We supply labs that train robots by demonstration. Their operators need a kit of two hand-led arms on one table stand, which a computer reads while they move it.

1. Volume: 100 sets a year, to order.
2. Each arm has seven joints, a handle and a finger lever. The lever takes an index finger up to 23 mm across. There is no payload.
3. The operator's hands carry the arms and turn the joints. An arm held level may weigh at most 6 N in the hand.
4. Travel from hanging straight: shoulder 45° back and 90° forward, 10° inward and 100° outward; upper arm roll 80° each way; elbow 100°; forearm roll 90° each way; wrist 60° back and forward, 75° to each side.
5. No joint may turn so far that it tears a lead.
6. Angles are absolute at power-up, in steps of 0.2° or finer, over one USB-C lead per arm.
7. Each arm runs on our 7.5 V, 3 A adapter (45 W for both), with a 5.5 x 2.1 mm plug, centre positive.
8. From shoulder to finger lever at least 420 mm. Shoulders 230 to 290 mm apart. Hanging arms clear the table by 40 mm.
9. Footprint up to 160 x 240 mm, height up to 770 mm, mass up to 5 kg.
10. It stands by itself with the arms hanging. In use we clamp it, and need 75 mm of free foot behind the stand.
11. A 100 N pull down on either handle, arm hanging and stand clamped, breaks nothing.
12. Each forearm takes our 20 mm elastic strap.
13. Indoor use, 10 to 35 °C.
14. Left and right arms share spare parts as far as they can.
15. The maker is a small 3D-printing workshop. It has no moulds, and one person builds each set with hand tools.

The designer's answer:

**What the hands do to it**

Two cases size the kit. In the first, an arm is held level and the hand carries it. In the second, someone pulls down on a handle with 100 N. The grip's middle lies 132.5 mm from the middle of the stand and 97 mm behind the arm's own line, so this pull also bends the wrist and the shoulder.

**One post between the arms**

Two posts, one under each shoulder, would stand where the arms hang, and 258 mm apart they would leave the 160 mm footprint. One post in the middle avoids both. It is a 30 x 60 mm slotted aluminium profile, 650 mm long.

The shoulder axes lie 562 mm above the table. The finger lever's axis hangs 467 mm lower, and its ring reaches 43 mm below that when open, which leaves 52 mm.

The foot is a 140 x 210 x 5 mm stainless plate of 1.16 kg. Aluminium would weigh 0.4 kg, and the loose stand would tip sooner. At 4.2 kg in all it tips at 41 N x 70 / 62.5 = 46 N on a handle; I count on 40 N. A clamp on the centreline must hold (100 x 62.5 - 41 x 70) / 70 = 48 N. The plate leaves 93 mm free behind the post.

Two bought corner brackets join plate and post. Under the pull their foot screws, 118 mm apart, see 13.3 N·m / 118 mm = 112 N a side.

Slot nuts alone could hold the shoulders, but printed plastic creeps under a bolt and the clamp force fades. Two 5 mm spring pins through the post therefore set the height and squareness of both shoulders. Four M5 screws a side only hold the flange against the post, with about 79 N on each upper one (110 N with the arm's weight, x 117.5 / 82 / 2).

**Sixteen equal joints**

Every joint is the same serial bus servo: 55 g with its horn, geared 1:147, with an absolute 12 bit encoder (360 / 4096 = 0.09°). It brings shaft, bearings, sensor and bus in one case. Bare encoders would turn more freely, but each joint would then need its own shaft, bearings and board.

Could the servos hold the arm? In a level arm the servos alone ask 0.055 kg x 9.81 x 1.64 m = 0.88 N·m of the shoulder. With the prints I estimate 1.5 to 1.8 N·m, against 0.47 rated and 1.41 at stall. The elbow asks an estimated 0.65. A 1:345 gear would lift the rating to at most 0.47 x 345 / 147 = 1.1 N·m, still too little, and would be stiffer to turn by hand. So I keep 1:147, leave the torque off and let the hand carry the arm: 1.8 N·m / 0.40 m = 4.5 N at the grip.

**Forks where a joint bends, a horn where it rolls**

Bending joints and the finger lever get a fork over both faces of the servo: the horn on one side, a free-running idler disc on the other. The discs measure 37 mm over their faces and the fork 37.4 mm inside. The fork lies against the horn, and its screws draw the idler out to meet the other cheek.

The two roll joints hang on their horns alone. A second bearing would need a cage round the whole servo box. In a hanging arm whose wrist turns freely they see the 100 N as plain pull; a wrist held straight adds up to 100 N x 97 mm = 9.7 N·m.

Most servos sit tail first between two prongs. A sleeve slides over both, and four M2 screws pass through sleeve and prong into the case. At the elbow each screw carries 25 N. Under the offset pull the free wrist turns until the pull passes through its pitch axis, 54 mm from the side-swing shaft. That adds 5.4 N·m there, and a screw may see about 110 N.

**Ending the travel before the leads do**

With the torque off, nothing electric ends a joint's travel. In the rolls, a lug under the fork covers 25° to each side and runs in an arc groove in the next link. Grooves of 120° and 130° each way give 95° and 105° of roll. Elsewhere the prints or the servo cases meet. Three ends have no early stop: shoulder back, shoulder outward and elbow straightening. There the operator's own arm ends the movement, but a joint turned without it runs on until prints meet: the shoulder at 103° back or up over itself, the elbow at 116° past straight. Before release a test must show the leads slack that far, and any end where one pulls taut needs a printed stop before it.

**The hand**

The handle slides on a tenon of the hand carrier, 30 x 8 mm. The 100 N bends it at 100 x 76 / (30 x 8² / 6) = 24 MPa if solid, so the carrier is printed with its layers nearly along the tenon, and the tenon without sparse infill. The sharp corner at its root adds to that. The finger ring has a 24 mm bore.

**Printing thirty-four pieces a set**

Without moulds, filament printing in PLA suits 17 shapes at 100 to 400 a year. It asks for flat starting faces, gabled openings and layers that follow the load where the shape allows. The roll forks print on their side, with the layers along their cheeks. Pushed fits have 0.2 mm a side, and small crush ribs under the case screws take up that gap.

Only the hand carrier is handed: the finger servo's horn faces outward on both arms, and the screw holes on its two faces lie 29 and 32.8 mm from the shaft. Shoulder, yoke and wrist fork serve the right arm turned half round.

The plate is laser cut and tapped M6. The post is sawn, drilled for its pins and black anodised.

**Power, bus and leads**

A board on each shoulder joins the adapter and USB-C to the servo bus. The plugs and wires bear 3 A, which is all that the adapter gives, so no stronger one may be used: the resettable fuse holds 3 A but trips only at about 5 A, and so cuts a short but not a small overload. Beside it sit a transistor that blocks a reversed supply, a diode that clamps surges, and the USB bridge. The smaller parts round them aren't drawn. Eight three-wire leads an arm chain board and servos outside the links, with a loop at each joint and clips on the sleeves. One rail feeds eight servos that measure, or one at stall.

**Build and service**

The stand comes first, then one arm after the other, each from its mount on the pins. The first servo, its holder and the yoke are joined on the bench, because the post and the next servo later hide the yoke's screws. Work then goes outward: servo, sleeve, screws, plugs, next link. The upper arm and forearm are screwed to their horns through the empty seat of the next servo. A hand driver reaches every screw in this order, but changing a roll servo means taking off the joint below it.

**Check against the brief**

- Joints, handles and levers: met, seven and one an arm. Finger: met, 24 mm bore for 23.
- Weight in the hand: 4.5 N by estimate, plus gear drag; to be tested.
- Travel: met by layout. Shoulder 60° back for 45°, 103° forward for 90°, 13.8° in for 10°, 120° out for 100°; rolls 95° for 80° and 105° for 90°; elbow 116° for 100°; wrist 71.5° back and 82° forward for 60°, 86.5° to each side for 75°. This serves work up to shoulder height; an operator's own arm goes further overhead.
- Leads at the ends of travel: to be tested, above all at the three open ends, each turned on until prints meet.
- Angle steps, USB-C and supply: met, at 0.09° for 0.2° and 7.5 V, 3 A an arm through a 5.5 x 2.1 mm socket, centre positive.
- Reach 467 mm for 420, shoulders 258 mm apart for 230 to 290, table clearance 52 mm for 40: met.
- Footprint 140 x 210 mm for 160 x 240: met. Height: met, about 690 mm over the lead loops for 770.
- Mass: plate, post, brackets and servos make 3.3 kg. I estimate 4.2 to 4.5 kg in all; to be weighed.
- Standing free with hanging arms: met. Loose, it tips at about 40 N down on a handle, so the clamp matters. Free foot: met, 93 mm for 75.
- 100 N pull: to be tested. Of the prints only the tenon is worked out; its root corner, the 3.2 mm floor under the first servo's nose and the plastic round the M2 screws must follow. The doubts are the servos: 110 x 94 / 37 = 279 N on the first horn, up to 312 N on the rear disc of the wrist's side swing if the wrist can't turn under the pull, the two horns that hang alone, and the M2 screws at the wrist. Before release the servo maker must state what pull and bending the shaft and idler bear; where that is too little, the joint needs a bearing of its own.
- Strap: met, with a 21 mm wide way for 20.
- Temperature: met up to 35 °C while the torque is off. PLA seats bear about 50 °C, so these arms mustn't be used to hold a pose.
- Shared spares: met, with one handed pair among 17 prints.
- Volume and labour: no moulds and hand tools only, met; the hours for 34 prints a set are not costed. So 100 sets a year, or 3,400 prints, isn't shown until those hours are set against the workshop's printers.

design.py (build123d, millimetres) builds the pieces and their assembly, and ends with product, the parts list, where each made piece names the folder of its shop programs. Its other words: bodies: what moves as one, the first standing still; joins: how the copies of a body hold; joints: a tree, each at 0 in the pose drawn; stops: copies that meet at the end of a range; cables: drawn only; order: each copy with the way it comes from, and how far; show: about six seconds of the product at work; stands: false if it is held, hung or bolted down; yearly: how many are made in a year; spec: the ratings, loads, sizes and flows of such a product; drives: what moves each axis; tools: tool points with their payload. Part 1 of 2:

FILE: design.py
"""Two hand-guided leader arms, each with seven joints and a finger lever, on a slotted post.

The robot faces -y and its operator stands behind it, so its right arm hangs at -x.
"""
import math
from collections import defaultdict
from functools import cache

from build123d import *


# ---- Axes
SHOULDER_Z = 562  # J1 and J2 above the table
J1_X, J2_X = 57, 129  # middle of the J1 servo, and the J2 axis, from the middle of the post
FORK_LENGTH = 62  # J2 to the J3 horn, and J4 to the J5 horn
UPPER_LENGTH, FOREARM_LENGTH = 139, 72  # J3 horn to J4, J5 horn to J6
WRIST_LENGTH, WRIST_OFFSET, HAND_LENGTH = 66, 3.5, 66  # J6 to J7, down and outward; J7 to J8
SIDES = {"right": -1, "left": 1}
POSE = {"right": (0, 0, -6, -2, 10, -8, 7, -45), "left": (0, -1, 3, -1.5, -9, -13, 0, 3)}  # J1 to J8, from hanging straight

# ---- Stand
PLATE_W, PLATE_FRONT, PLATE_BACK, PLATE_T, PLATE_R = 140, 87, 123, 5, 6
POST_W, POST_D, POST_L, POST_R = 30, 60, 650, 2  # profile 30 x 60, slot 8
SLOT_Y, SLOT_W, SLOT_LIP, SLOT_ROOM, SLOT_SIDE, SLOT_DEPTH = 15, 8, 2.1, 16.5, 5, 9
POST_BORE, POST_CORNER_BORE, POST_WALL = 6.8, 4.2, 2.2
POST_EDGE = 0.3  # chamfer on all edges of the open top end
BRACKET_FOOT, BRACKET_H, BRACKET_W, BRACKET_T, BRACKET_RIB, BRACKET_R = 54, 56, 46, 5.5, 2, 85
BRACKET_BOLT_X, BRACKET_BOLT_Z, BRACKET_SPARE_Z, M6_CLEAR = 44, 47, 27, 6.6
NUT_L, NUT_W, NUT_T, NUT_BEVEL, NUT_NECK, NUT_R = 16, 7.8, 4.2, 1.8, 1.6, 3.5  # hammer nut for slot 8
NUT_LEAF = (4, 5, 0.5)  # reach, width and thickness of its two spring leaves
POST_PIN_D, POST_PIN_L, POST_PIN_WALL, POST_PIN_SLIT = 5, 40, 1, 0.6  # ISO 8752, through the post into both shoulder mounts

# ---- STS3215 servo: z along the shaft towards the horn, x towards the tail
SERVO_NOSE, SERVO_TAIL, SERVO_W, SERVO_FACE = 10.1, 35.1, 24.7, 16
NOSE_R, TAIL_R, CASE_EDGE = 3.5, 1.5, 0.4
CASE_SEAM_Z, CASE_SEAM = 13, 0.3  # where the two covers meet the middle of the case
PAD_W, PAD_H, PAD_FRONT, PAD_REAR, PAD_END = 12, 1.5, 11, 18, 33  # raised pads on both faces
CASE_HOLE_Y, CASE_HOLE_NOSE, CASE_HOLE_FRONT, CASE_HOLE_REAR, CASE_HOLE_DEPTH = 10.25, 8.3, 29, 32.8, 6
DISC_D, DISC_FACE, DISC_RELIEF, DISC_PCD = 19.2, 18.5, 0.7, 14  # horn and idler: four M3 on a 14 circle
HUB_D, HUB_Z, HORN_SEAT = 9, 14, 17
SHAFT_D, SHAFT_END, SPLINE_D, SPLINE_ROOT, SPLINE_TEETH, PIVOT_END = 6, 3, 5.9, 5.4, 25, 18
SOCKET_X, SOCKET_Y, SOCKET_DEPTH, SOCKET_MOUTH = 14.7, 5.2, 7.2, (4.4, 20, 1.4)  # two bus sockets, sunk in the rear cover
PLUG_W, PLUG_T, PLUG_H, PLUG_KEY, PLUG_RIM, PIN_PITCH = 8.4, 3.4, 7.3, 0.8, 0.3, 2.5  # Molex 5264, three ways
PLUG_GRIP, PLUG_RIM_Z, HEADER_DEPTH = 0.015, 6, 5
WIRE_D = 1.3  # 22 AWG

# ---- What all prints share
FIT, SLIDE, LEAD_IN = 0.2, 0.25, 0.6  # a side to push on; a side to slide; chamfer at mouths
RIB_FOOT, RIB_CREST, RIB_L, RIB_RAMP = 1.6, 0.8, 11, 2  # crush ribs bridge the FIT under the case screws, and give where a print is tight
FORK_PLAY = 0.4  # a fork is so much wider than the discs; its screws then draw the idler out along its pivot
PILOT_D, SEAT_H, SEAT_W, SEAT_HALF = DISC_D + FIT, 0.7, 2, 35  # the hollow in which a disc lands, and its rim
M3_CLEAR, M3_HEAD, M3_FLOOR = 3.4, 5.9, 3.5
M2_CLEAR, M2_HEAD, M2_PILOT = 2.4, 4.4, 1.6
GROOVE_W, GROOVE_DEPTH, GROOVE_DRAFT = 6, 1.4, 35  # lets a cheek pass the domed 5.6 head of the horn's centre screw
CHEEK_R, CHEEK_T, CHEEK_EDGE = 11.5, 8, 1.4
LINK_W, PRONG_OUT, PRONG_TIP, PRONG_BEVEL = 25, 20.2, 17.7, 4  # the two prongs that hold a servo
SLEEVE_W, SLEEVE_R, SLEEVE_SEAT, WIDE, NARROW = 32.6, 3.5, 21.8, 25, 23.4
VENT_D, FOUR_VENTS, THREE_VENTS = 4, (4, 8), (3, 10.5)  # count and pitch in a row
CLIP_L, CLIP_GAP, CLIP_T, CLIP_H, CLIP_LIP = 9, 4.6, 2.8, 4.4, 1.2  # the flat lead goes in on edge, and lies under both lips
# Sleeves: from and to along the servo, half the span over its faces, rows of holes
YOKE_SLEEVE = (17.5, 45, WIDE, ())
ELBOW_SLEEVE = (17.5, 43, WIDE, (33,))
FOREARM_SLEEVE = (21, 49, WIDE, (30, 39))
WRIST_SLEEVE = (16, 42, NARROW, (25, 34))
HAND_SLEEVE = (15, 41, NARROW, (23, 32))
YOKE_RELIEF, ELBOW_RELIEF, WRIST_RELIEF = 8, 8.5, 5.5  # corners taken off for the next fork
ELBOW_BEVEL = (4, 2.7, 36)  # along, deep and wide: the elbow stops on the sleeve's corner, and this leaves 2 mm where the lead runs
STRAP_W, STRAP_GAP, STRAP_WALL, STRAP_TAB, STRAP_PLATE_W = 21, 4.5, 3, 8, 54  # slots for a 20 mm elastic strap

# ---- Shoulder: x outward from the middle of the post, z from the J1 axis
FLANGE_T, FLANGE_W, FLANGE_LOW, FLANGE_TOP, FLANGE_BEVEL = 11, 48, -2, 90, 4
FLANGE_BOLT_Z, FLANGE_SEAT, M5_CLEAR = (10, 80), 5, 5.5
WASHER_D, WASHER_BORE, WASHER_T = 15, 5.3, 1  # ISO 7093 M5, sunk in the flange
PIN_HOLE_D, PIN_HOLE_DEPTH, PIN_SLOT = 5.2, 6, 6.2  # the lower pin sets the height; the upper one, in a slot, keeps the mount square
BLOCK_W, BLOCK_TOP, BLOCK_KNEE, BLOCK_NECK, BLOCK_NECK_W, BLOCK_LOW = 42, 62, 39, 28, 33, 18.5
LEAD_WAY_X, LEAD_WAY = 32.5, (9, 18)
LEAD_EXIT_TOP, LEAD_EXIT_END = 27.5, 40.5  # the second lead leaves through the block's side, above the swing of the yoke
HOLDER_IN, HOLDER_BAND, HOLDER_OUT = 48.5, 68.5, 80
HOLDER_W, HOLDER_TOP, HOLDER_LOW, HOLDER_TOE_W = 48, 66.5, -13.5, 32
APRON_W, APRON_TOP, APRON_KNEE, APRON_LOW, APRON_TIP_W = 37, 34, 27, 16, 23
HOLDER_SCREW_X, HOLDER_SCREW_Z, HOLDER_SEAT, HOLDER_BORE, HOLDER_CLIP_Z = 58.5, 50.5, 22.4, 11, 27
NOTCH_X, NOTCH = 59.5, (17, 8, 3)
TRAY_X, TRAY_W, TRAY_T, TRAY_BEVEL = 59, 46, 5, 3
TRAY_SCREW_Y, TRAY_SEAT = 9, 1.4
SPACER_AF, SPACER_L, SPACER_SUNK = 5, 6, 3
SPACER_CLEAR, SPACER_SINK = 2.9, 5.6  # countersunk M2.5 from below
BOARD_W, BOARD_D, BOARD_T, BOARD_R, BOARD_HOLES, BOARD_HOLE_D = 42, 33, 1.6, 2, (37, 28), 2.7
JACK_AT, JACK = (10, 9.8), (9, 14.4, 11)  # barrel jack 5.5 x 2.1
TERMINAL_AT, TERMINAL = (-0.7, 12.2), (7, 7.6, 9)
USB_AT, USB = (-10.1, 13.3), (8.9, 7.3, 3.2)  # USB-C receptacle
HEADER_AT, HEADER = ((-1.5, -12.5), (9.6, -12.5)), (9.9, 4.9, 6)  # Molex 5267, three ways
CHIP_AT = {"Supply fuse": (10, -1.5), "Supply transistor": (1.5, -1.5), "Surge diode": (0.5, 5), "USB bridge": (-10, 2)}  # soldered flat, between the sockets
# Solder pins: hole in the board, and places from the middle of each part
JACK_PINS, TERMINAL_PINS = (1.6, ((0, -6.5), (0, -0.5), (-4.7, -3.5))), (1.2, ((1.75, -0.7), (-1.75, -0.7)))
HEADER_PINS, PIN_L = (0.85, tuple((k * PIN_PITCH, -0.65) for k in (-1, 0, 1))), 3.2

# ---- Shoulder yoke
YOKE_W, YOKE_R, YOKE_WINDOW, YOKE_LOW, YOKE_BEVEL, YOKE_GUSSET = 29, 12, 24, 47, 12.5, (4, 9)
YOKE_TAPER, BRIDGE_TOP_W, BRIDGE_KNEE = 8, 20, 39
YOKE_CHEEK_T, YOKE_COLLAR_X, YOKE_COLLAR = 8.5, 81, (45, 28)
OUTRIGGER_X, OUTRIGGER_ROOT = 106, 83
YOKE_WIRE_BEVEL = (2.2, 4)  # wide and deep: the inner cheek passes the wires of the J1 plugs

# ---- Roll fork, at the shoulder and at the elbow: x along the hinge
FORK_W, FORK_TOP, FORK_LOW, FORK_FLARE, FORK_TAPER = 33, 23, 63, 7, 12
FORK_BELLY = ((-20, -63), (0, -58.5), (19, -48))
FORK_CHIN, FORK_SHOULDER, FORK_SEAT, FORK_GABLE = 36, 5, 17.6, (42, 56)
FORK_BLEND, FLARE_R = 4, 30  # roots of the two cheeks
WIRE_RELIEF, WIRE_RELIEF_AT = (4.5, 6.5), (7, 19)  # wide and deep; from and to: where the cheeks pass the wires of the plugs
PLUG_BAY, LEAD_GROOVE = 15, (6, 2.5)  # room for a finger at the plugs, open to the back; width and bevel of the way out at the front
# A lug under the fork runs in a groove in the top of the next link, and ends its roll
LUG_R, LUG_HALF, LUG_DEPTH, LUG_GAP, LUG_ROOT = (12, 18), 25, 2.5, 0.5, (20, 45)
UPPER_ROLL, FOREARM_ROLL = 95, 105  # each way
FORK_SLOT, FORK_SLOT_X, FORK_SLOT_Z, FORK_SLOT_ANGLE = (14, 6.5), -21, (-36, -49.5), -43

# ---- Upper arm and forearm
RAIL_SPAN, RAIL_BEVEL, WINDOW_W, BOSS_D, BOSS_H, CAP_T = 46, 2.5, 21, 22.4, 3, 6.5
DRIVER_WAY = 17  # through the floor of the servo seat
FOREARM_WINDOW, WINDOW_SILL = 28, 2

# ---- Wrist and hand
WRIST_CHEEK_T, WRIST_DISC_R, WRIST_DISC_TOP, WRIST_DISC_BEVEL = 7.5, 28, 16, 5
CRADLE_W, CRADLE_TOP, NOSE_SWEEP = 29, 11, 15.4
HAND_CHEEK_T, HAND_DISC_R, HAND_DISC_TOP = 6.5, 26, 17
HAND_RIM_W, HAND_RIM_H = 2, 1.2
HANDLE_ROOT, HANDLE_RISE = (0, 24, -19.5), 14
TENON, TENON_ROOT, TENON_SCREW, TENON_FLOOR = (30, 8, 30), 6, 20, 2
# Handle sections: along, width, underside, top, corner radius
NECK_ROWS = ((-8, 45, -4, 4.5, 1.5), (8, 44, -7, 7.5, 3), (28, 37, -10, 12, 6), (48, 30, -11, 14, 8))
GRIP_ROWS = ((48, 31, -11.5, 17, 8), (68, 32, -12.5, 17.5, 9), (88, 31, -12.5, 17.5, 9), (102, 29, -11, 17, 9))
HOLLOW_ROWS = ((TENON[2], 24, -2.5, 2.5, 1), (38, 28, -7.5, 10, 4.5), (48, 25, -8.5, 11.5, 5.5), (56, 26, -9, 14.5, 6.5), (88, 26, -10, 15, 6.5), (99, 22, -7.5, 13.5, 6))
GRIP_MIDDLE, GRIP_EDGE = 75, 3
NECK_STEP, NECK_STEP_TOP = 15, 6.3  # the neck is stepped down on top, next to the carrier
LEVER_R, LEVER_T, LEVER_THIN, LEVER_BAR, LEVER_BAR_W, LEVER_HEEL = 11, 7, 4.5, (15.5, 20), 8, 15
LEVER_TOE_Y, LEVER_TOE_Z, LEVER_TOE_T = 4.5, 12.5, 3.5  # under the servo's nose, on which it lands when the lever is open
LEVER_DISH_D, LEVER_DISH, LEVER_EYE = 20, 0.8, 4
RING_Y, RING_D, RING_BORE, RING_W = 32.5, 30, 24, 15  # takes the middle joint of a man's index finger, 21 to 23; behind the servo

UP = (Align.CENTER, Align.CENTER, Align.MIN)
DOWN = (Align.CENTER, Align.CENTER, Align.MAX)
DISC_HOLE = DISC_PCD / math.sqrt(2)  # side of the square of horn holes
FLANGE_X = POST_W / 2 + FLANGE_T
CHEEK_FACE = DISC_FACE + FORK_PLAY / 2


def frame(origin, x, z):
    return Plane(origin, x_dir=x, z_dir=z).location


# Where each servo lies in the link that holds it
J1_SERVO = frame((J1_X, 0, 0), (0, 0, 1), (1, 0, 0))
J2_SERVO = frame((J2_X, 0, 0), (-1, 0, 0), (0, -1, 0))
ROLL_SERVO = frame((0, 0, DISC_FACE - FORK_LENGTH), (-1, 0, 0), (0, 0, -1))
J4_SERVO = frame((0, 0, -UPPER_LENGTH), (0, 0, 1), (-1, 0, 0))
J6_SERVO = frame((0, 0, -FOREARM_LENGTH), (0, 0, 1), (1, 0, 0))
J7_SERVO = frame((WRIST_OFFSET, 0, -WRIST_LENGTH), (0, 0, 1), (0, -1, 0))
J8_SERVO = {side: frame((0, 0, -HAND_LENGTH), (0, 0, 1), (s, 0, 0)) for side, s in SIDES.items()}
HANDLE_AT = Pos(HANDLE_ROOT) * Rot(HANDLE_RISE, 0, 0) * frame((0, 0, 0), (-1, 0, 0), (0, 1, 0))
# The inner faces of a fork that hinges along x: z points away from the servo, y away from the fork
DISC_FACES = [frame((s * CHEEK_FACE, 0, 0), (0, s, 0), (s, 0, 0)) for s in (-1, 1)]
IDLER_AT = Rot(180, 0, 0) * Pos(0, 0, FORK_PLAY)  # as it runs; it lies against the case while the fork slides on
CASE_SCREWS = {s: [frame((x, y, s * SLEEVE_SEAT), (1, 0, 0), (0, 0, s)) for y in (-CASE_HOLE_Y, CASE_HOLE_Y)]
               for s, x in ((1, CASE_HOLE_FRONT), (-1, CASE_HOLE_REAR))}
FORK_SCREWS = [at * Pos(0, 0, FORK_SEAT - SLEEVE_SEAT) for at in CASE_SCREWS[1]]
HOLDER_SCREWS = [frame((HOLDER_SCREW_X, s * HOLDER_SEAT, HOLDER_SCREW_Z), (1, 0, 0), (0, s, 0)) for s in (-1, 1)]
TRAY_AT = Pos(TRAY_X, 0, HOLDER_TOP)
TRAY_SCREWS = [Pos(0, s * TRAY_SCREW_Y, TRAY_SEAT) for s in (-1, 1)]
SPACER_SCREWS = [at * Rot(180, 0, 0) for at in GridLocations(*BOARD_HOLES, 2, 2).local_locations]
FLANGE_BOLTS = [frame((POST_W / 2 + FLANGE_SEAT, y, z), (0, 0, 1), (1, 0, 0)) for z in FLANGE_BOLT_Z for y in (-SLOT_Y, SLOT_Y)]
POST_PINS = [frame((POST_PIN_L / 2, 0, SHOULDER_Z + z), (0, -1, 0), (1, 0, 0)) for z in FLANGE_BOLT_Z]
HANDLE_SCREW = frame((0, -TENON[1] / 2 - TENON_FLOOR, TENON_SCREW), (1, 0, 0), (0, -1, 0))
PLATE_HOLES = [(s * (POST_W / 2 + BRACKET_BOLT_X), y) for s in (-1, 1) for y in (-SLOT_Y, SLOT_Y)]


# ================================================================ shared features
def span(x, y, z):
    """A block between two limits on each axis."""
    return Pos(min(x), min(y), min(z)) * Solid.make_box(*(abs(b - a) for a, b in (x, y, z)))


def both(size):
    return -size / 2, size / 2


def mirrored(*half):
    """An outline that is symmetric about its second axis, from its right half."""
    return [*half, *((-u, v) for u, v in reversed(half))]


def arc_block(section, middle, half):
    """A section (radius, height), turned about z by half degrees to each side of middle."""
    with BuildPart() as block:
        with BuildSketch(Plane.XZ.rotated((0, 0, middle - half))):
            Polygon(*section, align=None)
        revolve(axis=Axis.Z, revolution_arc=2 * half)
    return block.part


def between(r, z):
    return (r[0], z[0]), (r[1], z[0]), (r[1], z[1]), (r[0], z[1])


@cache
def screw_way(clear, head, floor, reach):
    """Clearance hole below z = 0 and room for the head above it."""
    with BuildPart() as way:
        Cylinder(clear / 2, floor, align=DOWN)
        Cylinder(head / 2, reach, align=UP)
    return way.part


@cache
def horn_holes(reach, groove=True):
    """Four counterbored holes over a disc at z = 0, and room for the horn's centre screw."""
    with BuildPart() as holes:
        with Locations((0, 0, M3_FLOOR)), GridLocations(DISC_HOLE, DISC_HOLE, 2, 2):
            add(screw_way(M3_CLEAR, M3_HEAD, M3_FLOOR, reach - M3_FLOOR))
        with BuildSketch():
            if groove:
                SlotCenterPoint((0, CHEEK_R / 2), (0, CHEEK_R), GROOVE_W)
            else:
                Circle(GROOVE_W / 2)
        extrude(amount=GROOVE_DEPTH, taper=GROOVE_DRAFT)
    return holes.part


@cache
def disc_seat():
    """A curved shoulder on a cheek's inner face, z = 0: the fork slides on until the disc lies in it."""
    r = PILOT_D / 2
    return arc_block(((r, 0), (r, -SEAT_H), (r + SEAT_W - SEAT_H, -SEAT_H), (r + SEAT_W, 0)), -90, SEAT_HALF)


def cheek_bevel(radius, drop, wide, deep):
    """What is taken off a cheek's inner edge, z = 0, round its end and down to y = -drop."""
    with BuildPart() as bevel:
        add(span(both(3 * radius), (-drop, 2 * radius), (0, deep)))
        for z, r in ((0, radius - wide), (deep, radius + FIT)):
            with BuildSketch(Plane.XY.offset(z)):
                SlotCenterPoint((0, -drop), (0, 0), 2 * r)
        loft(mode=Mode.SUBTRACT)
    return bevel.part


@cache
def cheek(radius, drop, thick):
    """A round-ended cheek on a disc at z = 0, reaching down y to its fork."""
    with BuildPart() as part:
        with BuildSketch():
            Circle(radius)
            Rectangle(2 * radius, drop, align=(Align.CENTER, Align.MAX))
        extrude(amount=thick)
        rim = [e for e in part.edges() if e.center().Y > -drop + 0.1]
        fillet([e for e in rim if e.center().Z > thick - 0.1], CHEEK_EDGE)
        chamfer([e for e in part.edges().group_by(Axis.Z)[0] if e.center().Y > -drop + 0.1], LEAD_IN)
        add(disc_seat())
    return part.part


@cache
def servo_room():
    """What a servo sweeps as it slides in tail first."""
    with BuildPart() as room:
        add(span((-SERVO_NOSE, SERVO_TAIL + FIT), both(2 * SLEEVE_W), both(2 * (SERVO_FACE + FIT))))
        add(span((-SERVO_NOSE, PAD_END + 1), both(PAD_W + 4 * FIT), both(2 * (SERVO_FACE + PAD_H + 2 * FIT))))
    return room.part


@cache
def crush_ribs(crest):
    """A rib along x through each case screw, from a wall FIT beyond the crest; both ends are ramps."""
    with BuildPart() as ribs:
        for at in (*CASE_SCREWS[1], *CASE_SCREWS[-1]):
            for height, length, width in ((crest + FIT, RIB_L + 2 * RIB_RAMP, RIB_FOOT), (crest, RIB_L, RIB_CREST)):
                with BuildSketch(Plane(at).offset(height - SLEEVE_SEAT)):
                    Rectangle(length, width)
            loft(ruled=True)
    return ribs.part


@cache
def prongs(sleeve):
    """The seat of a servo: a floor behind its tail and a prong on each face, over which the sleeve slides."""
    start, end = max(sleeve[0], PRONG_TIP), sleeve[1]
    with BuildPart() as seat:
        with BuildSketch():
            with Locations((start, 0)):
                Rectangle(end - start, LINK_W, align=(Align.MIN, Align.CENTER))
            chamfer(vertices().group_by(Axis.X)[0], PRONG_BEVEL)
        extrude(amount=PRONG_OUT, both=True)
        add(servo_room(), mode=Mode.SUBTRACT)
        chamfer(seat.edges().filter_by(Axis.Y).group_by(Axis.X)[0].filter_by(lambda e: abs(e.center().Z) > PRONG_OUT - 0.1), LEAD_IN)
        with BuildSketch(Plane.XZ):  # lead-in for the servo's tail
            mouth = SERVO_FACE + FIT
            Polygon((start, -mouth - LEAD_IN), (start + 3 * LEAD_IN, -mouth), (start + 3 * LEAD_IN, mouth), (start, mouth + LEAD_IN), align=None)
        extrude(amount=LINK_W, both=True, mode=Mode.SUBTRACT)
        add(crush_ribs(SERVO_FACE) & span((start + PRONG_BEVEL / 2, end), both(LINK_W), both(2 * PRONG_OUT)))
        with Locations(*CASE_SCREWS[1], *CASE_SCREWS[-1]):
            Cylinder(M2_CLEAR / 2, SLEEVE_SEAT - SERVO_FACE, align=DOWN, mode=Mode.SUBTRACT)
    return seat.part


@cache
def lead_clip():
    """Two hooks on a face at z = 0, between which a lead runs along x."""
    inner, outer = CLIP_GAP / 2, CLIP_GAP / 2 + CLIP_T
    with BuildPart() as clip:
        with BuildSketch(Plane.YZ):
            Polygon((inner, -0.5), (outer, -0.5), (outer, CLIP_H - 1), (outer - 1, CLIP_H), (inner - CLIP_LIP, CLIP_H),
                    (inner - CLIP_LIP, CLIP_H - 1), (inner, CLIP_H - 1 - CLIP_LIP), align=None)
            mirror(about=Plane.YZ)
        extrude(amount=CLIP_L / 2, both=True)
        with BuildSketch(Plane.XZ):
            Polygon(*mirrored((CLIP_L / 2, -0.5), (CLIP_L / 2, 1), (CLIP_L / 2 - 2.5, CLIP_H)), align=None)
        extrude(amount=outer, both=True, mode=Mode.INTERSECT)
    return clip.part


def sleeve_band(start, end, half, rows, vents=FOUR_VENTS):
    """A closed band round a servo and its prongs, screwed through them into the case."""
    with BuildPart() as band:
        with BuildSketch(Plane.YZ.offset(start)):
            RectangleRounded(SLEEVE_W, 2 * half, SLEEVE_R)
            Rectangle(LINK_W + 2 * SLIDE, 2 * (PRONG_OUT + FIT), mode=Mode.SUBTRACT)
        extrude(amount=end - start)
        chamfer(band.edges().group_by(Axis.X)[-1], LEAD_IN)
        add(crush_ribs(PRONG_OUT))
        with Locations(*CASE_SCREWS[1], *CASE_SCREWS[-1]):
            add(screw_way(M2_CLEAR, M2_HEAD, SLEEVE_SEAT - PRONG_OUT, half - PRONG_OUT), mode=Mode.SUBTRACT)
        for x in rows:
            with BuildSketch(Plane.XZ):
                with Locations((x, 0)), GridLocations(0, vents[1], 1, vents[0]):
                    Circle(VENT_D / 2)
            extrude(amount=SLEEVE_W, both=True, mode=Mode.SUBTRACT)
        if start < PRONG_TIP - 1:  # notch for the plugs
            add(span((start, PRONG_TIP), both(LINK_W - 3), (-half, 0)), mode=Mode.SUBTRACT)
        with Locations(frame((max(start, PRONG_TIP) + 2 + CLIP_L / 2, 0, -half), (1, 0, 0), (0, 0, -1))):
            add(lead_clip())
    return band.part


def corner_cut(start, side, size):
    """Takes one corner off a sleeve's nose end."""
    edge = side * SLEEVE_W / 2
    with BuildPart() as cut:
        with BuildSketch():
            Polygon((start - 1, edge + side), (start - 1, edge - side * (size + 1)), (start + size + 1, edge + side), align=None)
        extrude(amount=2 * WIDE, both=True)
        add(span((start - 1, start + size - 2), (0, edge), both(2 * (PRONG_OUT + FIT))))  # leaves the wall a blunt edge
    return cut.part


# ================================================================ stand
@cache
def make_base_plate():
    with BuildPart() as plate:
        with BuildSketch():
            with Locations((0, (PLATE_BACK - PLATE_FRONT) / 2)):
                RectangleRounded(PLATE_W, PLATE_FRONT + PLATE_BACK, PLATE_R)
            with Locations(*PLATE_HOLES):
                Circle(6 / 2, mode=Mode.SUBTRACT)  # M6
        extrude(amount=PLATE_T)
    return plate.part


@cache
def make_post():
    floor = SLOT_ROOM / 2 - (SLOT_DEPTH - SLOT_SIDE)
    slot = mirrored((floor, -SLOT_DEPTH), (SLOT_ROOM / 2, -SLOT_SIDE), (SLOT_ROOM / 2, -SLOT_LIP), (SLOT_W / 2, -SLOT_LIP), (SLOT_W / 2, 1))
    mouths = [Pos(0, s * POST_D / 2) * Rot(0, 0, 90 - 90 * s) for s in (-1, 1)]
    mouths += [Pos(s * POST_W / 2, y) * Rot(0, 0, -90 * s) for s in (-1, 1) for y in (-SLOT_Y, SLOT_Y)]
    wall, waist, core = POST_W / 2 - POST_WALL, SLOT_Y - SLOT_ROOM / 2 - POST_WALL, POST_W / 2 - SLOT_DEPTH
    with BuildPart() as post:
        with BuildSketch():
            RectangleRounded(POST_W, POST_D, POST_R)
            with Locations(*mouths):
                Polygon(*slot, align=None, mode=Mode.SUBTRACT)
            with GridLocations(0, 2 * SLOT_Y, 1, 2):
                Circle(POST_BORE / 2, mode=Mode.SUBTRACT)
            with GridLocations(POST_W - 7, POST_D - 7, 2, 2):
                Circle(POST_CORNER_BORE / 2, mode=Mode.SUBTRACT)
            Polygon(*mirrored((floor, core - SLOT_Y), (floor + SLOT_Y - core - waist, -waist), (wall, -waist),
                              (wall, waist), (floor + SLOT_Y - core - waist, waist), (floor, SLOT_Y - core)), align=None, mode=Mode.SUBTRACT)
        extrude(amount=POST_L)
        chamfer(post.faces().sort_by(Axis.Z)[-1].edges(), POST_EDGE)
        with Locations(*(Pos(0, 0, -PLATE_T) * at for at in POST_PINS)):
            Cylinder(POST_PIN_D / 2, POST_PIN_L, align=DOWN, mode=Mode.SUBTRACT)
    return post.part


@cache
def make_corner_bracket():
    bay = (BRACKET_W - 3 * BRACKET_RIB) / 2
    with BuildPart() as bracket:
        with BuildSketch(Plane.XZ):
            with BuildLine():
                Polyline((BRACKET_T, BRACKET_H), (0, BRACKET_H), (0, 0), (BRACKET_FOOT, 0), (BRACKET_FOOT, BRACKET_T))
                RadiusArc((BRACKET_FOOT, BRACKET_T), (BRACKET_T, BRACKET_H), BRACKET_R)
            make_face()
        extrude(amount=BRACKET_W / 2, both=True)
        for s in (-1, 1):
            add(span((BRACKET_T, BRACKET_FOOT), (s * BRACKET_RIB / 2, s * (BRACKET_RIB / 2 + bay)), (BRACKET_T, BRACKET_H)), mode=Mode.SUBTRACT)
            with Locations((BRACKET_BOLT_X, s * SLOT_Y, 0), *(frame((0, s * SLOT_Y, z), (0, 0, 1), (1, 0, 0)) for z in (BRACKET_BOLT_Z, BRACKET_SPARE_Z))):
                Cylinder(M6_CLEAR / 2, BRACKET_T, align=UP, mode=Mode.SUBTRACT)
    return bracket.part


@cache
def make_hammer_nut(thread):
    """Its leaves press on the slot's floor, so it stays at the height where it is put. Free, they stand 1 mm further; drawn as they sit."""
    reach, width, thick = NUT_LEAF
    root, floor = NUT_W / 2, SLOT_LIP - SLOT_DEPTH
    with BuildPart() as nut:
        for length, height in ((NUT_L, -NUT_T), (NUT_W, NUT_NECK)):
            with BuildSketch() as plan:  # two round corners let it turn a quarter
                Rectangle(NUT_W, length)
                fillet([v for v in plan.vertices() if v.X * v.Y > 0], NUT_R)
            extrude(amount=height)
        with BuildSketch(Plane.YZ):
            Polygon(*mirrored((NUT_L / 2 - NUT_BEVEL, -NUT_T), (NUT_L / 2, NUT_BEVEL - NUT_T), (NUT_L / 2, NUT_NECK)), align=None)
        extrude(amount=NUT_W, both=True, mode=Mode.INTERSECT)
        with BuildSketch(Plane.XZ):
            Polygon((root, -NUT_T), (root + reach, floor), (root + reach + 2 * thick, floor), (root + reach + 2 * thick, floor + thick),
                    (root + reach, floor + thick), (root, thick - NUT_T), (root - thick, thick - NUT_T), (root - thick, -NUT_T), align=None)
            mirror(about=Plane.YZ)
        extrude(amount=width / 2, both=True)
        Cylinder(thread / 2, 4 * NUT_T, mode=Mode.SUBTRACT)
    return nut.part


@cache
def make_post_pin():
    with BuildPart() as pin:
        Cylinder(POST_PIN_D / 2, POST_PIN_L, align=DOWN)
        chamfer(pin.edges().filter_by(GeomType.CIRCLE), POST_PIN_WALL / 2)
        Cylinder(POST_PIN_D / 2 - POST_PIN_WALL, POST_PIN_L, align=DOWN, mode=Mode.SUBTRACT)
        add(span(both(POST_PIN_SLIT), (-POST_PIN_D, 0), (-POST_PIN_L, 0)), mode=Mode.SUBTRACT)
    return pin.part


@cache
def make_washer():
    with BuildPart() as washer:
        with BuildSketch():
            Circle(WASHER_D / 2)
            Circle(WASHER_BORE / 2, mode=Mode.SUBTRACT)
        extrude(amount=WASHER_T)
    return washer.part


# ================================================================ servo, as sold with its discs
@cache
def plug_outline():
    """Two bevelled corners key the plug."""
    with BuildSketch() as outline:
        Rectangle(PLUG_W, PLUG_T)
        chamfer(outline.vertices().group_by(Axis.Y)[-1], PLUG_KEY)
    return outline.sketch


# Floors of the two sockets: x along the pins, z the way out
SOCKETS = [frame((SOCKET_X, s * SOCKET_Y, SOCKET_DEPTH - SERVO_FACE), (0, -1, 0), (0, 0, -1)) for s in (-1, 1)]


@cache
def make_servo_case():
    with BuildPart() as case:
        with BuildSketch() as plan:
            with Locations((-SERVO_NOSE, 0)):
                Rectangle(SERVO_NOSE + SERVO_TAIL, SERVO_W, align=(Align.MIN, Align.CENTER))
            fillet(plan.vertices().group_by(Axis.X)[0], NOSE_R)
            fillet(plan.vertices().group_by(Axis.X)[-1], TAIL_R)
        extrude(amount=SERVO_FACE, both=True)
        chamfer(case.edges().filter_by(Axis.Z, reverse=True), CASE_EDGE)
        for z in both(2 * CASE_SEAM_Z):
            with BuildSketch(Plane.XY.offset(z)):
                add(plan.sketch)
                add(offset(plan.sketch, -CASE_SEAM, mode=Mode.PRIVATE), mode=Mode.SUBTRACT)
            extrude(amount=CASE_SEAM / 2, both=True, mode=Mode.SUBTRACT)
        for s, pad, hole in ((1, PAD_FRONT, CASE_HOLE_FRONT), (-1, PAD_REAR, CASE_HOLE_REAR)):
            add(span((pad, PAD_END), both(PAD_W), (s * SERVO_FACE, s * (SERVO_FACE + PAD_H))))
            with Locations(frame((0, 0, s * SERVO_FACE), (1, 0, 0), (0, 0, s))):
                Cylinder(DISC_D / 2 - 0.3, DISC_RELIEF, align=DOWN, mode=Mode.SUBTRACT)
                Cylinder(HUB_D / 2 + 0.3, SERVO_FACE - HUB_Z + 0.1, align=DOWN, mode=Mode.SUBTRACT)
                with Locations(*((x, y) for x in (CASE_HOLE_NOSE, hole) for y in (-CASE_HOLE_Y, CASE_HOLE_Y))):
                    Cylinder(M2_PILOT / 2, CASE_HOLE_DEPTH, align=DOWN, mode=Mode.SUBTRACT)
        with Locations((0, 0, SHAFT_END)):
            Cylinder(SHAFT_D / 2 + 0.02, SERVO_FACE, align=UP, mode=Mode.SUBTRACT)
        Cylinder(SHAFT_D / 2 - 0.03, PIVOT_END, align=DOWN)  # the idler's pivot
        with BuildSketch(*(Plane(at) for at in SOCKETS)):
            add(plug_outline())
        extrude(amount=SOCKET_DEPTH, mode=Mode.SUBTRACT)
        with Locations((SOCKET_X, 0, -SERVO_FACE)):
            Box(*SOCKET_MOUTH, align=UP, mode=Mode.SUBTRACT)
    return case.part


def spline_teeth():
    step = math.pi / SPLINE_TEETH
    return [((SPLINE_ROOT if k % 2 else SPLINE_D) / 2 * math.cos(k * step), (SPLINE_ROOT if k % 2 else SPLINE_D) / 2 * math.sin(k * step)) for k in range(2 * SPLINE_TEETH)]


@cache
def make_servo_output():
    with BuildPart() as shaft:
        with Locations((0, 0, SHAFT_END)):
            Cylinder(SHAFT_D / 2, HUB_Z - SHAFT_END, align=UP)
        with BuildSketch(Plane.XY.offset(HUB_Z)):
            Polygon(*spline_teeth(), align=None)
        extrude(amount=SERVO_FACE - HUB_Z)
        with Locations((0, 0, SERVO_FACE)):
            Cylinder(3 / 2, 7, align=DOWN, mode=Mode.SUBTRACT)  # M3
    return shaft.part


@cache
def disc():
    with BuildPart() as part:
        with BuildSketch(Plane.XY.offset(SERVO_FACE + 0.1)):
            Circle(DISC_D / 2)
            with GridLocations(DISC_HOLE, DISC_HOLE, 2, 2):
                Circle(3 / 2, mode=Mode.SUBTRACT)  # M3
        extrude(amount=DISC_FACE - SERVO_FACE - 0.1)
        with Locations((0, 0, HUB_Z)):
            Cylinder(HUB_D / 2, DISC_FACE - HUB_Z, align=UP)
    return part.part


@cache
def make_horn():
    with BuildPart() as horn:
        add(disc())
        with BuildSketch(Plane.XY.offset(HUB_Z)):
            Polygon(*spline_teeth(), align=None)
        extrude(amount=SERVO_FACE - HUB_Z, mode=Mode.SUBTRACT)
        with Locations((0, 0, HORN_SEAT)):
            add(screw_way(3.2, M3_HEAD, HORN_SEAT - SERVO_FACE, DISC_FACE - HORN_SEAT), mode=Mode.SUBTRACT)
    return horn.part


@cache
def make_idler():
    with BuildPart() as idler:
        add(disc())
        Cylinder(SHAFT_D / 2, DISC_FACE, align=UP, mode=Mode.SUBTRACT)
    return idler.part


@cache
def make_plug():
    with BuildPart() as plug:
        with BuildSketch():
            add(plug_outline())
            offset(amount=PLUG_GRIP, kind=Kind.INTERSECTION)
        extrude(amount=PLUG_H)
        add(span(both(PLUG_W + 2 * PLUG_RIM), both(PLUG_T + 2 * PLUG_RIM), (PLUG_RIM_Z, PLUG_H)))
    return plug.part


# ================================================================ shoulder
def block_outline(gap=0):
    """The holder rests on the block's top, so its clearance lies at the sides and below."""
    return mirrored((BLOCK_NECK_W / 2 + gap, BLOCK_LOW - 2 * gap), (BLOCK_NECK_W / 2 + gap, BLOCK_NECK - 2 * gap),
                    (BLOCK_W / 2 + gap, BLOCK_KNEE - 2 * gap), (BLOCK_W / 2 + gap, BLOCK_TOP))


@cache
def make_shoulder_mount():
    end = J1_X + SERVO_FACE
    with BuildPart() as mount:
        with BuildSketch(Plane.YZ.offset(POST_W / 2)) as flange:
            with Locations((0, FLANGE_LOW)):
                Rectangle(FLANGE_W, FLANGE_TOP - FLANGE_LOW, align=(Align.CENTER, Align.MIN))
            chamfer(flange.vertices(), FLANGE_BEVEL / 2)
        extrude(amount=FLANGE_T)
        chamfer(mount.edges().group_by(Axis.X)[-1], LEAD_IN)
        with BuildSketch(Plane.YZ.offset(FLANGE_X)):
            Polygon(*block_outline(), align=None)
        extrude(amount=end - FLANGE_X)
        # The J1 servo's tail enters from the end
        add(span((J1_X - SERVO_FACE, end), both(SERVO_W + 2 * FIT), (0, SERVO_TAIL + FIT)), mode=Mode.SUBTRACT)
        chamfer(mount.edges().group_by(Axis.X)[-1], LEAD_IN)
        add(span((J1_X - SERVO_FACE - PAD_H - FIT, end), both(PAD_W + 4 * FIT), (0, PAD_END + 1)), mode=Mode.SUBTRACT)
        with BuildSketch():
            with Locations((LEAD_WAY_X, 0)):  # way for the first lead, gabled to print without support
                Rectangle(*LEAD_WAY)
                chamfer(vertices().group_by(Axis.X)[-1], 3.5)
        extrude(amount=BLOCK_TOP, mode=Mode.SUBTRACT)
        with BuildSketch(Plane.XZ.offset(LEAD_WAY[1] / 2)):
            knee = LEAD_EXIT_END - (LEAD_EXIT_TOP - BLOCK_LOW)
            Polygon((FLANGE_X, BLOCK_LOW), (LEAD_EXIT_END, BLOCK_LOW), (knee, LEAD_EXIT_TOP), (FLANGE_X, LEAD_EXIT_TOP), align=None)
        extrude(amount=-BLOCK_W, mode=Mode.SUBTRACT)
        with Locations(frame((end, 0, HOLDER_SCREW_Z), (0, 0, 1), (1, 0, 0))):
            Cylinder(HOLDER_BORE / 2, 2 * SERVO_FACE, align=DOWN, mode=Mode.SUBTRACT)
        with Locations(*FLANGE_BOLTS):
            add(screw_way(M5_CLEAR, WASHER_D + 2 * FIT, FLANGE_SEAT, FLANGE_T - FLANGE_SEAT), mode=Mode.SUBTRACT)
        with BuildSketch(Plane.YZ.offset(POST_W / 2)):
            with Locations((0, FLANGE_BOLT_Z[0])):
                Circle(PIN_HOLE_D / 2)
            with Locations((0, FLANGE_BOLT_Z[1])):
                SlotOverall(PIN_SLOT, PIN_HOLE_D, rotation=90)
        extrude(amount=PIN_HOLE_DEPTH, mode=Mode.SUBTRACT)
        chamfer([e for e in mount.edges().group_by(Axis.X)[0] if abs(e.center().Y) < PIN_HOLE_D and FLANGE_LOW + 1 < e.center().Z < FLANGE_TOP - 1], LEAD_IN)
        with Locations(*HOLDER_SCREWS):
            Cylinder(M2_PILOT / 2, 8, align=DOWN, mode=Mode.SUBTRACT)
        with Locations(*(TRAY_AT * at for at in TRAY_SCREWS)):
            Cylinder(M2_PILOT / 2, 12, align=DOWN, mode=Mode.SUBTRACT)
    return mount.part


BAND_LEAN = math.atan2((HOLDER_W - HOLDER_TOE_W) / 2, BLOCK_KNEE - HOLDER_LOW)
HOLDER_CLIP = frame(((HOLDER_IN + HOLDER_BAND) / 2, HOLDER_W / 2 - (BLOCK_KNEE - HOLDER_CLIP_Z) * math.tan(BAND_LEAN), HOLDER_CLIP_Z),
                    (1, 0, 0), (0, math.cos(BAND_LEAN), -math.sin(BAND_LEAN)))


@cache
def make_shoulder_holder():
    wall = J1_X + SERVO_FACE
    with BuildPart() as holder:
        with BuildSketch(Plane.YZ.offset(HOLDER_IN)) as band:  # the band round the servo's nose
            Polygon(*mirrored((HOLDER_TOE_W / 2, HOLDER_LOW), (HOLDER_W / 2, BLOCK_KNEE), (HOLDER_W / 2, HOLDER_TOP)), align=None)
            fillet(band.vertices().group_by(Axis.Y)[0], 5)
        extrude(amount=HOLDER_BAND - HOLDER_IN)
        with BuildSketch(Plane.YZ.offset(HOLDER_BAND)):  # the cap over the mount
            Polygon(*mirrored((APRON_W / 2 + 3, APRON_TOP), (HOLDER_W / 2, BLOCK_KNEE), (HOLDER_W / 2, HOLDER_TOP)), align=None)
        extrude(amount=HOLDER_OUT - HOLDER_BAND)
        chamfer(holder.edges().filter_by(Axis.Z).group_by(Axis.X)[-1], CHEEK_EDGE)
        with BuildSketch(Plane.YZ.offset(wall)):  # the apron on the servo's face
            Polygon(*mirrored((APRON_TIP_W / 2, APRON_LOW), (APRON_W / 2, APRON_KNEE), (APRON_W / 2, APRON_TOP)), align=None)
        extrude(amount=HOLDER_OUT - wall)
        with BuildSketch(Plane.XZ):
            Polygon((HOLDER_OUT - 4, APRON_LOW), (HOLDER_OUT, APRON_LOW), (HOLDER_OUT, APRON_KNEE - 2), align=None)
        extrude(amount=HOLDER_W, both=True, mode=Mode.SUBTRACT)
        with BuildSketch(Plane.YZ.offset(wall)) as room:
            with Locations((0, -SERVO_NOSE - FIT)):
                Rectangle(SERVO_W + 2 * FIT, SERVO_TAIL, align=(Align.CENTER, Align.MIN))
            fillet(room.vertices().group_by(Axis.Y)[0], NOSE_R)
            Polygon(*block_outline(SLIDE), align=None)
        extrude(amount=HOLDER_IN - wall, mode=Mode.SUBTRACT)
        chamfer(holder.faces().sort_by(Axis.X)[0].inner_wires()[0].edges(), LEAD_IN)
        add(span((wall, wall + PAD_H + FIT), both(PAD_W + 4 * FIT), (0, PAD_END + 1)), mode=Mode.SUBTRACT)
        with Locations(frame((wall, 0, HOLDER_SCREW_Z), (0, 0, 1), (1, 0, 0))):
            Cylinder(HOLDER_BORE / 2, HOLDER_OUT - wall, align=UP, mode=Mode.SUBTRACT)
        with Locations(*(J1_SERVO * at for at in CASE_SCREWS[1])):
            add(screw_way(M2_CLEAR, M2_HEAD, SLEEVE_SEAT - SERVO_FACE, 3), mode=Mode.SUBTRACT)
        with Locations(*HOLDER_SCREWS):
            add(screw_way(M2_CLEAR, M2_HEAD + 0.6, 2, 3), mode=Mode.SUBTRACT)
        with Locations(*(TRAY_AT * at for at in TRAY_SCREWS)):
            Cylinder(M2_CLEAR / 2, TRAY_SEAT + HOLDER_TOP - BLOCK_TOP, align=DOWN, mode=Mode.SUBTRACT)
        with Locations((NOTCH_X, HOLDER_W / 2, HOLDER_TOP)):
            Box(*NOTCH, align=(Align.CENTER, Align.MAX, Align.MAX), mode=Mode.SUBTRACT)
        with Locations(HOLDER_CLIP):
            add(lead_clip())
    return holder.part


@cache
def make_board_plate():
    with BuildPart() as tray:
        with BuildSketch() as plan:
            Rectangle(TRAY_W, TRAY_W)
            chamfer(plan.vertices(), TRAY_BEVEL)
        extrude(amount=TRAY_T)
        chamfer(tray.edges().filter_by(Axis.Z, reverse=True), LEAD_IN)
        with BuildSketch(Plane.XY.offset(TRAY_T)):  # the pockets keep the spacers from turning
            with GridLocations(*BOARD_HOLES, 2, 2):
                RegularPolygon(SPACER_AF / 2 + FIT, 6, major_radius=False, rotation=30)
        extrude(amount=-SPACER_SUNK, mode=Mode.SUBTRACT)
        with Locations(*SPACER_SCREWS):
            CounterSinkHole(SPACER_CLEAR / 2, SPACER_SINK / 2, TRAY_T, counter_sink_angle=90)
        with Locations(*TRAY_SCREWS):
            add(screw_way(M2_CLEAR, M2_HEAD, TRAY_SEAT, TRAY_T), mode=Mode.SUBTRACT)
    return tray.part


@cache
def make_spacer():
    with BuildPart() as spacer:
        with BuildSketch():
            RegularPolygon(SPACER_AF / 2, 6, major_radius=False, rotation=30)
            Circle(2.5 / 2, mode=Mode.SUBTRACT)  # M2.5
        extrude(amount=SPACER_L)
    return spacer.part


@cache
def make_bus_board():
    with BuildPart() as board:
        with BuildSketch():
            RectangleRounded(BOARD_W, BOARD_D, BOARD_R)
            with GridLocations(*BOARD_HOLES, 2, 2):
                Circle(BOARD_HOLE_D / 2, mode=Mode.SUBTRACT)
            for at, (hole, spots) in ((JACK_AT, JACK_PINS), (TERMINAL_AT, TERMINAL_PINS), *((at, HEADER_PINS) for at in HEADER_AT)):
                with Locations(at), Locations(*spots):
                    Circle(hole / 2, mode=Mode.SUBTRACT)
        extrude(amount=BOARD_T)
    return board.part


def solder_pins(hole, spots):
    with BuildPart() as pins:
        with Locations(*((x, y, -PIN_L) for x, y in spots)):
            Cylinder(hole / 2 - 0.15, PIN_L + 0.5, align=UP)
    return pins.part


@cache
def make_barrel_jack():
    with BuildPart() as jack:
        Box(JACK[0], JACK[1], 6.5, align=UP)
        add(span(both(JACK[0]), (JACK[1] / 2 - 3.5, JACK[1] / 2), (0, JACK[2])))
        with Locations(frame((0, JACK[1] / 2, 6.5), (1, 0, 0), (0, 1, 0))):
            Cylinder(4, JACK[1], align=DOWN)
            Cylinder(6.3 / 2, 9.5, align=DOWN, mode=Mode.SUBTRACT)
            with Locations((0, 0, -1.5)):
                Cylinder(2 / 2, 9, align=DOWN)  # centre pin, plus
        add(solder_pins(*JACK_PINS))
    return jack.part


@cache
def make_terminal():
    with BuildPart() as block:
        Box(*TERMINAL, align=UP)
        chamfer(block.edges().filter_by(Axis.X).group_by(Axis.Z)[-1], 1.2)
        for x, _ in TERMINAL_PINS[1]:
            with Locations((x, 0, TERMINAL[2])):
                Cylinder(1.4, 1.5, align=DOWN, mode=Mode.SUBTRACT)
            with Locations((x, TERMINAL[1] / 2, 3)):
                Box(2.4, 9, 3, mode=Mode.SUBTRACT)
        add(solder_pins(*TERMINAL_PINS))
    return block.part


@cache
def make_usb_socket():
    with BuildPart() as socket:
        with BuildSketch(Plane((0, USB[1] / 2, USB[2] / 2), x_dir=(1, 0, 0), z_dir=(0, -1, 0))):
            RectangleRounded(USB[0], USB[2], 1.3)
        extrude(amount=USB[1])
        with BuildSketch(Plane((0, USB[1] / 2, USB[2] / 2), x_dir=(1, 0, 0), z_dir=(0, -1, 0))):
            SlotOverall(8.34, 2.56)  # USB-C mouth and tongue
            Rectangle(6.7, 0.7, mode=Mode.SUBTRACT)
        extrude(amount=6.2, mode=Mode.SUBTRACT)
    return socket.part


@cache
def make_bus_header():
    with BuildPart() as header:
        Box(*HEADER, align=UP)
        with BuildSketch(Plane.XY.offset(HEADER[2])):
            add(plug_outline())
        extrude(amount=-HEADER_DEPTH, mode=Mode.SUBTRACT)
        add(solder_pins(*HEADER_PINS))
    return header.part


@cache
def make_chip(length, width, high, reach=0, legs=0):
    """A part that is soldered flat on the board, with its legs 1.27 apart on both long sides."""
    with BuildPart() as chip:
        Box(length, width, high, align=UP)
        chamfer(chip.edges().group_by(Axis.Z)[-1], 0.2)
        for k in range(legs):
            x = (k - (legs - 1) / 2) * 1.27
            add(span((x - 0.2, x + 0.2), both(reach), (0, 0.25)))
    return chip.part

# ================================================================ links
@cache
def make_shoulder_yoke():
    near, far = J1_X - CHEEK_FACE, J1_X + CHEEK_FACE
    back, shoulder, under = near - YOKE_CHEEK_T, J2_X - YOKE_SLEEVE[1], -SLEEVE_W / 2 - SLIDE
    with BuildPart() as yoke:
        with BuildSketch(Plane.XZ):
            Polygon((back, YOKE_R), (back, YOKE_BEVEL - YOKE_LOW), (back + YOKE_BEVEL, -YOKE_LOW), (OUTRIGGER_ROOT, -YOKE_LOW),
                    (OUTRIGGER_X, OUTRIGGER_X - OUTRIGGER_ROOT - YOKE_LOW), (OUTRIGGER_X, under), (shoulder, under), (shoulder, YOKE_R),
                    (far, YOKE_R), (far, YOKE_GUSSET[1] - YOKE_WINDOW), (far - YOKE_GUSSET[0], -YOKE_WINDOW),
                    (near + YOKE_GUSSET[0], -YOKE_WINDOW), (near, YOKE_GUSSET[1] - YOKE_WINDOW), (near, YOKE_R), align=None)
        extrude(amount=YOKE_W / 2, both=True)
        chamfer([e for e in yoke.edges().filter_by(Axis.Y, reverse=True) if e.center().Z < -YOKE_WINDOW - 1], CHEEK_EDGE)
        with BuildSketch(Plane.YZ):  # the cheeks narrow to their round ends
            Circle(YOKE_R - 0.1)
            Polygon(*mirrored((YOKE_W / 2, -YOKE_LOW), (YOKE_W / 2, -YOKE_WINDOW), (YOKE_R - 0.1, -YOKE_TAPER), (YOKE_R - 0.1, 0)), align=None)
        extrude(amount=J2_X, mode=Mode.INTERSECT)
        with BuildSketch(Plane.YZ.offset(near)):  # the bridge is bevelled between the cheeks, to swing further
            Polygon((BRIDGE_TOP_W / 2, 0), (BRIDGE_TOP_W / 2, -YOKE_WINDOW), (YOKE_W / 2, -BRIDGE_KNEE), (YOKE_W / 2, 0), align=None)
            mirror(about=Plane.YZ)
        extrude(amount=far - near, mode=Mode.SUBTRACT)
        with BuildSketch(Plane.YZ.offset(YOKE_COLLAR_X)):  # the collar on which the sleeve stops
            RectangleRounded(*YOKE_COLLAR, 2)
        extrude(amount=shoulder - YOKE_COLLAR_X)
        add(J2_SERVO * prongs(YOKE_SLEEVE))
        bevels = (cheek_bevel(YOKE_R - 0.1, YOKE_WINDOW - YOKE_GUSSET[1], *YOKE_WIRE_BEVEL), cheek_bevel(YOKE_R - 0.1, YOKE_TAPER, LEAD_IN, LEAD_IN + FIT))
        for face, bevel, reach in zip(DISC_FACES, bevels, (YOKE_CHEEK_T, J2_X - SERVO_TAIL - far)):
            with Locations(Pos(J1_X, 0, 0) * face):
                add(bevel, mode=Mode.SUBTRACT)
                add(disc_seat())
                add(horn_holes(reach), mode=Mode.SUBTRACT)
    return yoke.part


@cache
def make_yoke_sleeve():
    with BuildPart() as sleeve:
        add(sleeve_band(*YOKE_SLEEVE))
        add(corner_cut(YOKE_SLEEVE[0], -1, YOKE_RELIEF), mode=Mode.SUBTRACT)
    return sleeve.part


@cache
def make_roll_fork():
    """Carries the J3 servo at the shoulder and the J5 servo at the elbow, horn down."""
    out, deck = CHEEK_FACE + CHEEK_T, FORK_LENGTH - DISC_FACE - SERVO_FACE - 2 * FIT
    with BuildPart() as fork:
        with BuildSketch(Plane.XZ):
            with BuildLine():
                Polyline(FORK_BELLY[-1], (out, -FORK_CHIN), (out, -FORK_TOP), (-SERVO_TAIL, -FORK_TOP), (-SERVO_TAIL, -FORK_LOW), FORK_BELLY[0])
                ThreePointArc(*FORK_BELLY)
            make_face()
        extrude(amount=FORK_W / 2, both=True)
        fillet(fork.edges().filter_by(Axis.X).group_by(Axis.Z)[-1], FORK_SHOULDER)
        chamfer([e for e in fork.edges().filter_by(Axis.Y, reverse=True) if e.center().Z < -FORK_CHIN - 10 and e.center().X < FORK_BELLY[-1][0]], CHEEK_EDGE)
        chamfer(fork.edges().filter_by(Axis.Z).group_by(Axis.X)[0], LEAD_IN)
        with BuildSketch():  # the box narrows to the far cheek
            for s in (-1, 1):
                Polygon((FORK_TAPER, s * FORK_W / 2), (out, s * (CHEEK_R - CHEEK_EDGE)), (out, s * FORK_W / 2), align=None)
        extrude(amount=-FORK_LOW, mode=Mode.SUBTRACT)
        for face, drop in zip(DISC_FACES, (FORK_TOP + 1, FORK_CHIN - 1)):
            add(face * cheek(CHEEK_R, drop, CHEEK_T))
        with BuildSketch(Plane.XZ):  # roots of the cheeks
            with BuildLine():
                Polyline((-out, -FORK_FLARE), (-out, -FORK_TOP), (-SERVO_TAIL, -FORK_TOP))
                RadiusArc((-SERVO_TAIL, -FORK_TOP), (-out, -FORK_FLARE), -FLARE_R)
            make_face()
            with BuildLine():
                foot, top = (CHEEK_FACE - FORK_BLEND, -FORK_TOP), (CHEEK_FACE, FORK_BLEND - FORK_TOP)
                Polyline(foot, (CHEEK_FACE + 1, foot[1]), (CHEEK_FACE + 1, top[1]), top)
                RadiusArc(top, foot, FORK_BLEND + 1)
            make_face()
        extrude(amount=CHEEK_R - CHEEK_EDGE, both=True)
        for face, edges in zip(DISC_FACES, ((-1,), (-1, 1))):
            add(face * horn_holes(CHEEK_T + 2), mode=Mode.SUBTRACT)
            with BuildSketch(Plane(face * Plane.XZ.offset(WIRE_RELIEF_AT[0]).location)):
                for s in edges:
                    Polygon((s * CHEEK_R, 0), (s * (CHEEK_R - WIRE_RELIEF[0]), 0), (s * CHEEK_R, WIRE_RELIEF[1]), align=None)
            extrude(amount=WIRE_RELIEF_AT[1] - WIRE_RELIEF_AT[0], dir=(0, 0, -1), mode=Mode.SUBTRACT)
        # The servo slides in nose first, until its tail is flush
        along = (-SERVO_NOSE - FIT, SERVO_TAIL)
        add(ROLL_SERVO * span(along, both(SERVO_W + 2 * FIT), (-SERVO_FACE - 2 * FIT, SERVO_FACE)), mode=Mode.SUBTRACT)
        chamfer(fork.faces().sort_by(Axis.X)[0].inner_wires()[0].edges(), LEAD_IN)
        add(ROLL_SERVO * span((along[0], LUG_R[0]), both(SERVO_W + 2 * FIT), (0, FORK_LOW)), mode=Mode.SUBTRACT)
        link_top = -FORK_LENGTH - BOSS_H
        add(arc_block(between((LUG_R[0], LUG_ROOT[0]), (link_top + LUG_GAP, DISC_FACE - SERVO_FACE - FORK_LENGTH)), 180, LUG_ROOT[1]))
        add(arc_block(between(LUG_R, (link_top - LUG_DEPTH, link_top + LUG_GAP)), 180, LUG_HALF))
        add(ROLL_SERVO * span(along, both(PAD_W + 4 * FIT), (-PIVOT_END - 2 * FIT, SERVO_FACE + PAD_H + FIT)), mode=Mode.SUBTRACT)
        add(span((-PRONG_TIP, PLUG_BAY - PRONG_TIP), (-SOCKET_Y - PLUG_W / 2 - 1, FORK_W), (-deck, 0)), mode=Mode.SUBTRACT)
        with BuildSketch(Plane.YZ.offset(-PRONG_TIP)):  # the lead lies in this groove, below what the elbow closes on
            Polygon((0, 0), (-FORK_W / 2, 0), (-FORK_W / 2, -deck - LEAD_GROOVE[1]), (LEAD_GROOVE[1] - FORK_W / 2, -deck), (0, -deck), align=None)
        extrude(amount=LEAD_GROOVE[0], mode=Mode.SUBTRACT)
        with BuildSketch(Plane.YZ):  # gabled opening, through which the servo is pushed out again
            Polygon((0, -FORK_GABLE[0]), (-SERVO_W / 2, -FORK_GABLE[1]), (SERVO_W / 2, -FORK_GABLE[1]), align=None)
        extrude(amount=out, mode=Mode.SUBTRACT)
        with BuildSketch(Plane.XZ):
            with Locations(*((FORK_SLOT_X, z) for z in FORK_SLOT_Z)):
                RectangleRounded(*FORK_SLOT, 1, rotation=FORK_SLOT_ANGLE)
        extrude(amount=FORK_W, both=True, mode=Mode.SUBTRACT)
        with Locations(*(ROLL_SERVO * at for at in FORK_SCREWS)):
            add(screw_way(M2_CLEAR, M2_HEAD, 2, 3), mode=Mode.SUBTRACT)
    return fork.part


def rail_link(length, servo, sleeve, window_end, edge, lug_at, roll):
    """Two rails round a window, from a horn at z = 0 down to the seat of the next servo. The fork's lug lies at lug_at degrees when it hangs straight."""
    with BuildPart() as link:
        with BuildSketch(Plane.XY.offset(-BOSS_H)) as plan:
            Rectangle(RAIL_SPAN, LINK_W)
            chamfer(plan.vertices(), RAIL_BEVEL)
        extrude(amount=BOSS_H + sleeve[1] - length)
        chamfer(link.edges().group_by(Axis.Z)[-1], edge)
        with Locations((0, 0, -BOSS_H)):
            Cylinder(BOSS_D / 2, BOSS_H + SEAT_H, align=UP)
        Cylinder(PILOT_D / 2, SEAT_H, align=UP, mode=Mode.SUBTRACT)  # centres the link on the horn
        chamfer(link.edges().group_by(Axis.Z)[-1].sort_by(SortBy.RADIUS)[0], LEAD_IN / 2)
        add(arc_block(between((LUG_R[0] - LUG_GAP, LUG_R[1] + LUG_GAP), (-BOSS_H - LUG_DEPTH - LUG_GAP, -BOSS_H)), lug_at, roll + LUG_HALF), mode=Mode.SUBTRACT)
        add(servo * prongs(sleeve))
        add(span(both(WINDOW_W), both(LINK_W), (-window_end, -BOSS_H - CAP_T)), mode=Mode.SUBTRACT)
        chamfer([e for e in link.edges().filter_by(Axis.Z) if abs(abs(e.center().X) - WINDOW_W / 2) < 0.01], 1)
        with BuildSketch(Plane.XY.offset(-window_end)):
            RectangleRounded(DRIVER_WAY, DRIVER_WAY, 2)
        extrude(amount=window_end - length, mode=Mode.SUBTRACT)
        add(Rot(180, 0, 0) * horn_holes(BOSS_H + CAP_T, groove=False), mode=Mode.SUBTRACT)
    return link.part


@cache
def make_upper_arm():
    return rail_link(UPPER_LENGTH, J4_SERVO, ELBOW_SLEEVE, UPPER_LENGTH - ELBOW_SLEEVE[1] - WINDOW_SILL, 0.8, 90, UPPER_ROLL)


@cache
def make_elbow_sleeve():
    start = ELBOW_SLEEVE[0]
    with BuildPart() as sleeve:
        add(sleeve_band(*ELBOW_SLEEVE))
        for s in (-1, 1):  # relieved for the elbow fork
            add(corner_cut(start, s, ELBOW_RELIEF), mode=Mode.SUBTRACT)
        add(span((start, start + ELBOW_RELIEF), both(SLEEVE_W), both(2 * (PRONG_OUT + FIT))), mode=Mode.SUBTRACT)
        with BuildSketch():
            edge, (along, deep, wide) = start + ELBOW_RELIEF, ELBOW_BEVEL
            Polygon((edge, SLEEVE_W / 2 - deep), (edge + along, SLEEVE_W / 2), (edge, SLEEVE_W / 2), align=None)
            mirror(about=Plane.XZ)
        extrude(amount=wide / 2, both=True, mode=Mode.SUBTRACT)
    return sleeve.part


@cache
def make_forearm():
    return rail_link(FOREARM_LENGTH, J6_SERVO, FOREARM_SLEEVE, FOREARM_WINDOW, 2, 180, FOREARM_ROLL)


@cache
def make_forearm_sleeve():
    start, end, half, _ = FOREARM_SLEEVE
    back = -SLEEVE_W / 2
    with BuildPart() as sleeve:
        add(sleeve_band(*FOREARM_SLEEVE))
        with BuildSketch():  # bridge for the hand strap
            with Locations(((start + end) / 2, back)):
                Rectangle(end - start, STRAP_GAP + STRAP_WALL, align=(Align.CENTER, Align.MAX))
                Rectangle(STRAP_W, STRAP_GAP, align=(Align.CENTER, Align.MAX), mode=Mode.SUBTRACT)
        extrude(amount=half - SLEEVE_R, both=True)
        with BuildSketch(Plane.XZ.offset(STRAP_GAP - back)) as tab:
            with Locations((start, 0)):
                Rectangle(end - start + STRAP_TAB, STRAP_PLATE_W, align=(Align.MIN, Align.CENTER))
            fillet(tab.vertices().group_by(Axis.X)[-1], 2)
            with Locations((end + STRAP_TAB / 3, 0)):
                SlotOverall(STRAP_W, 3, rotation=90, mode=Mode.SUBTRACT)
        extrude(amount=STRAP_WALL)
    return sleeve.part
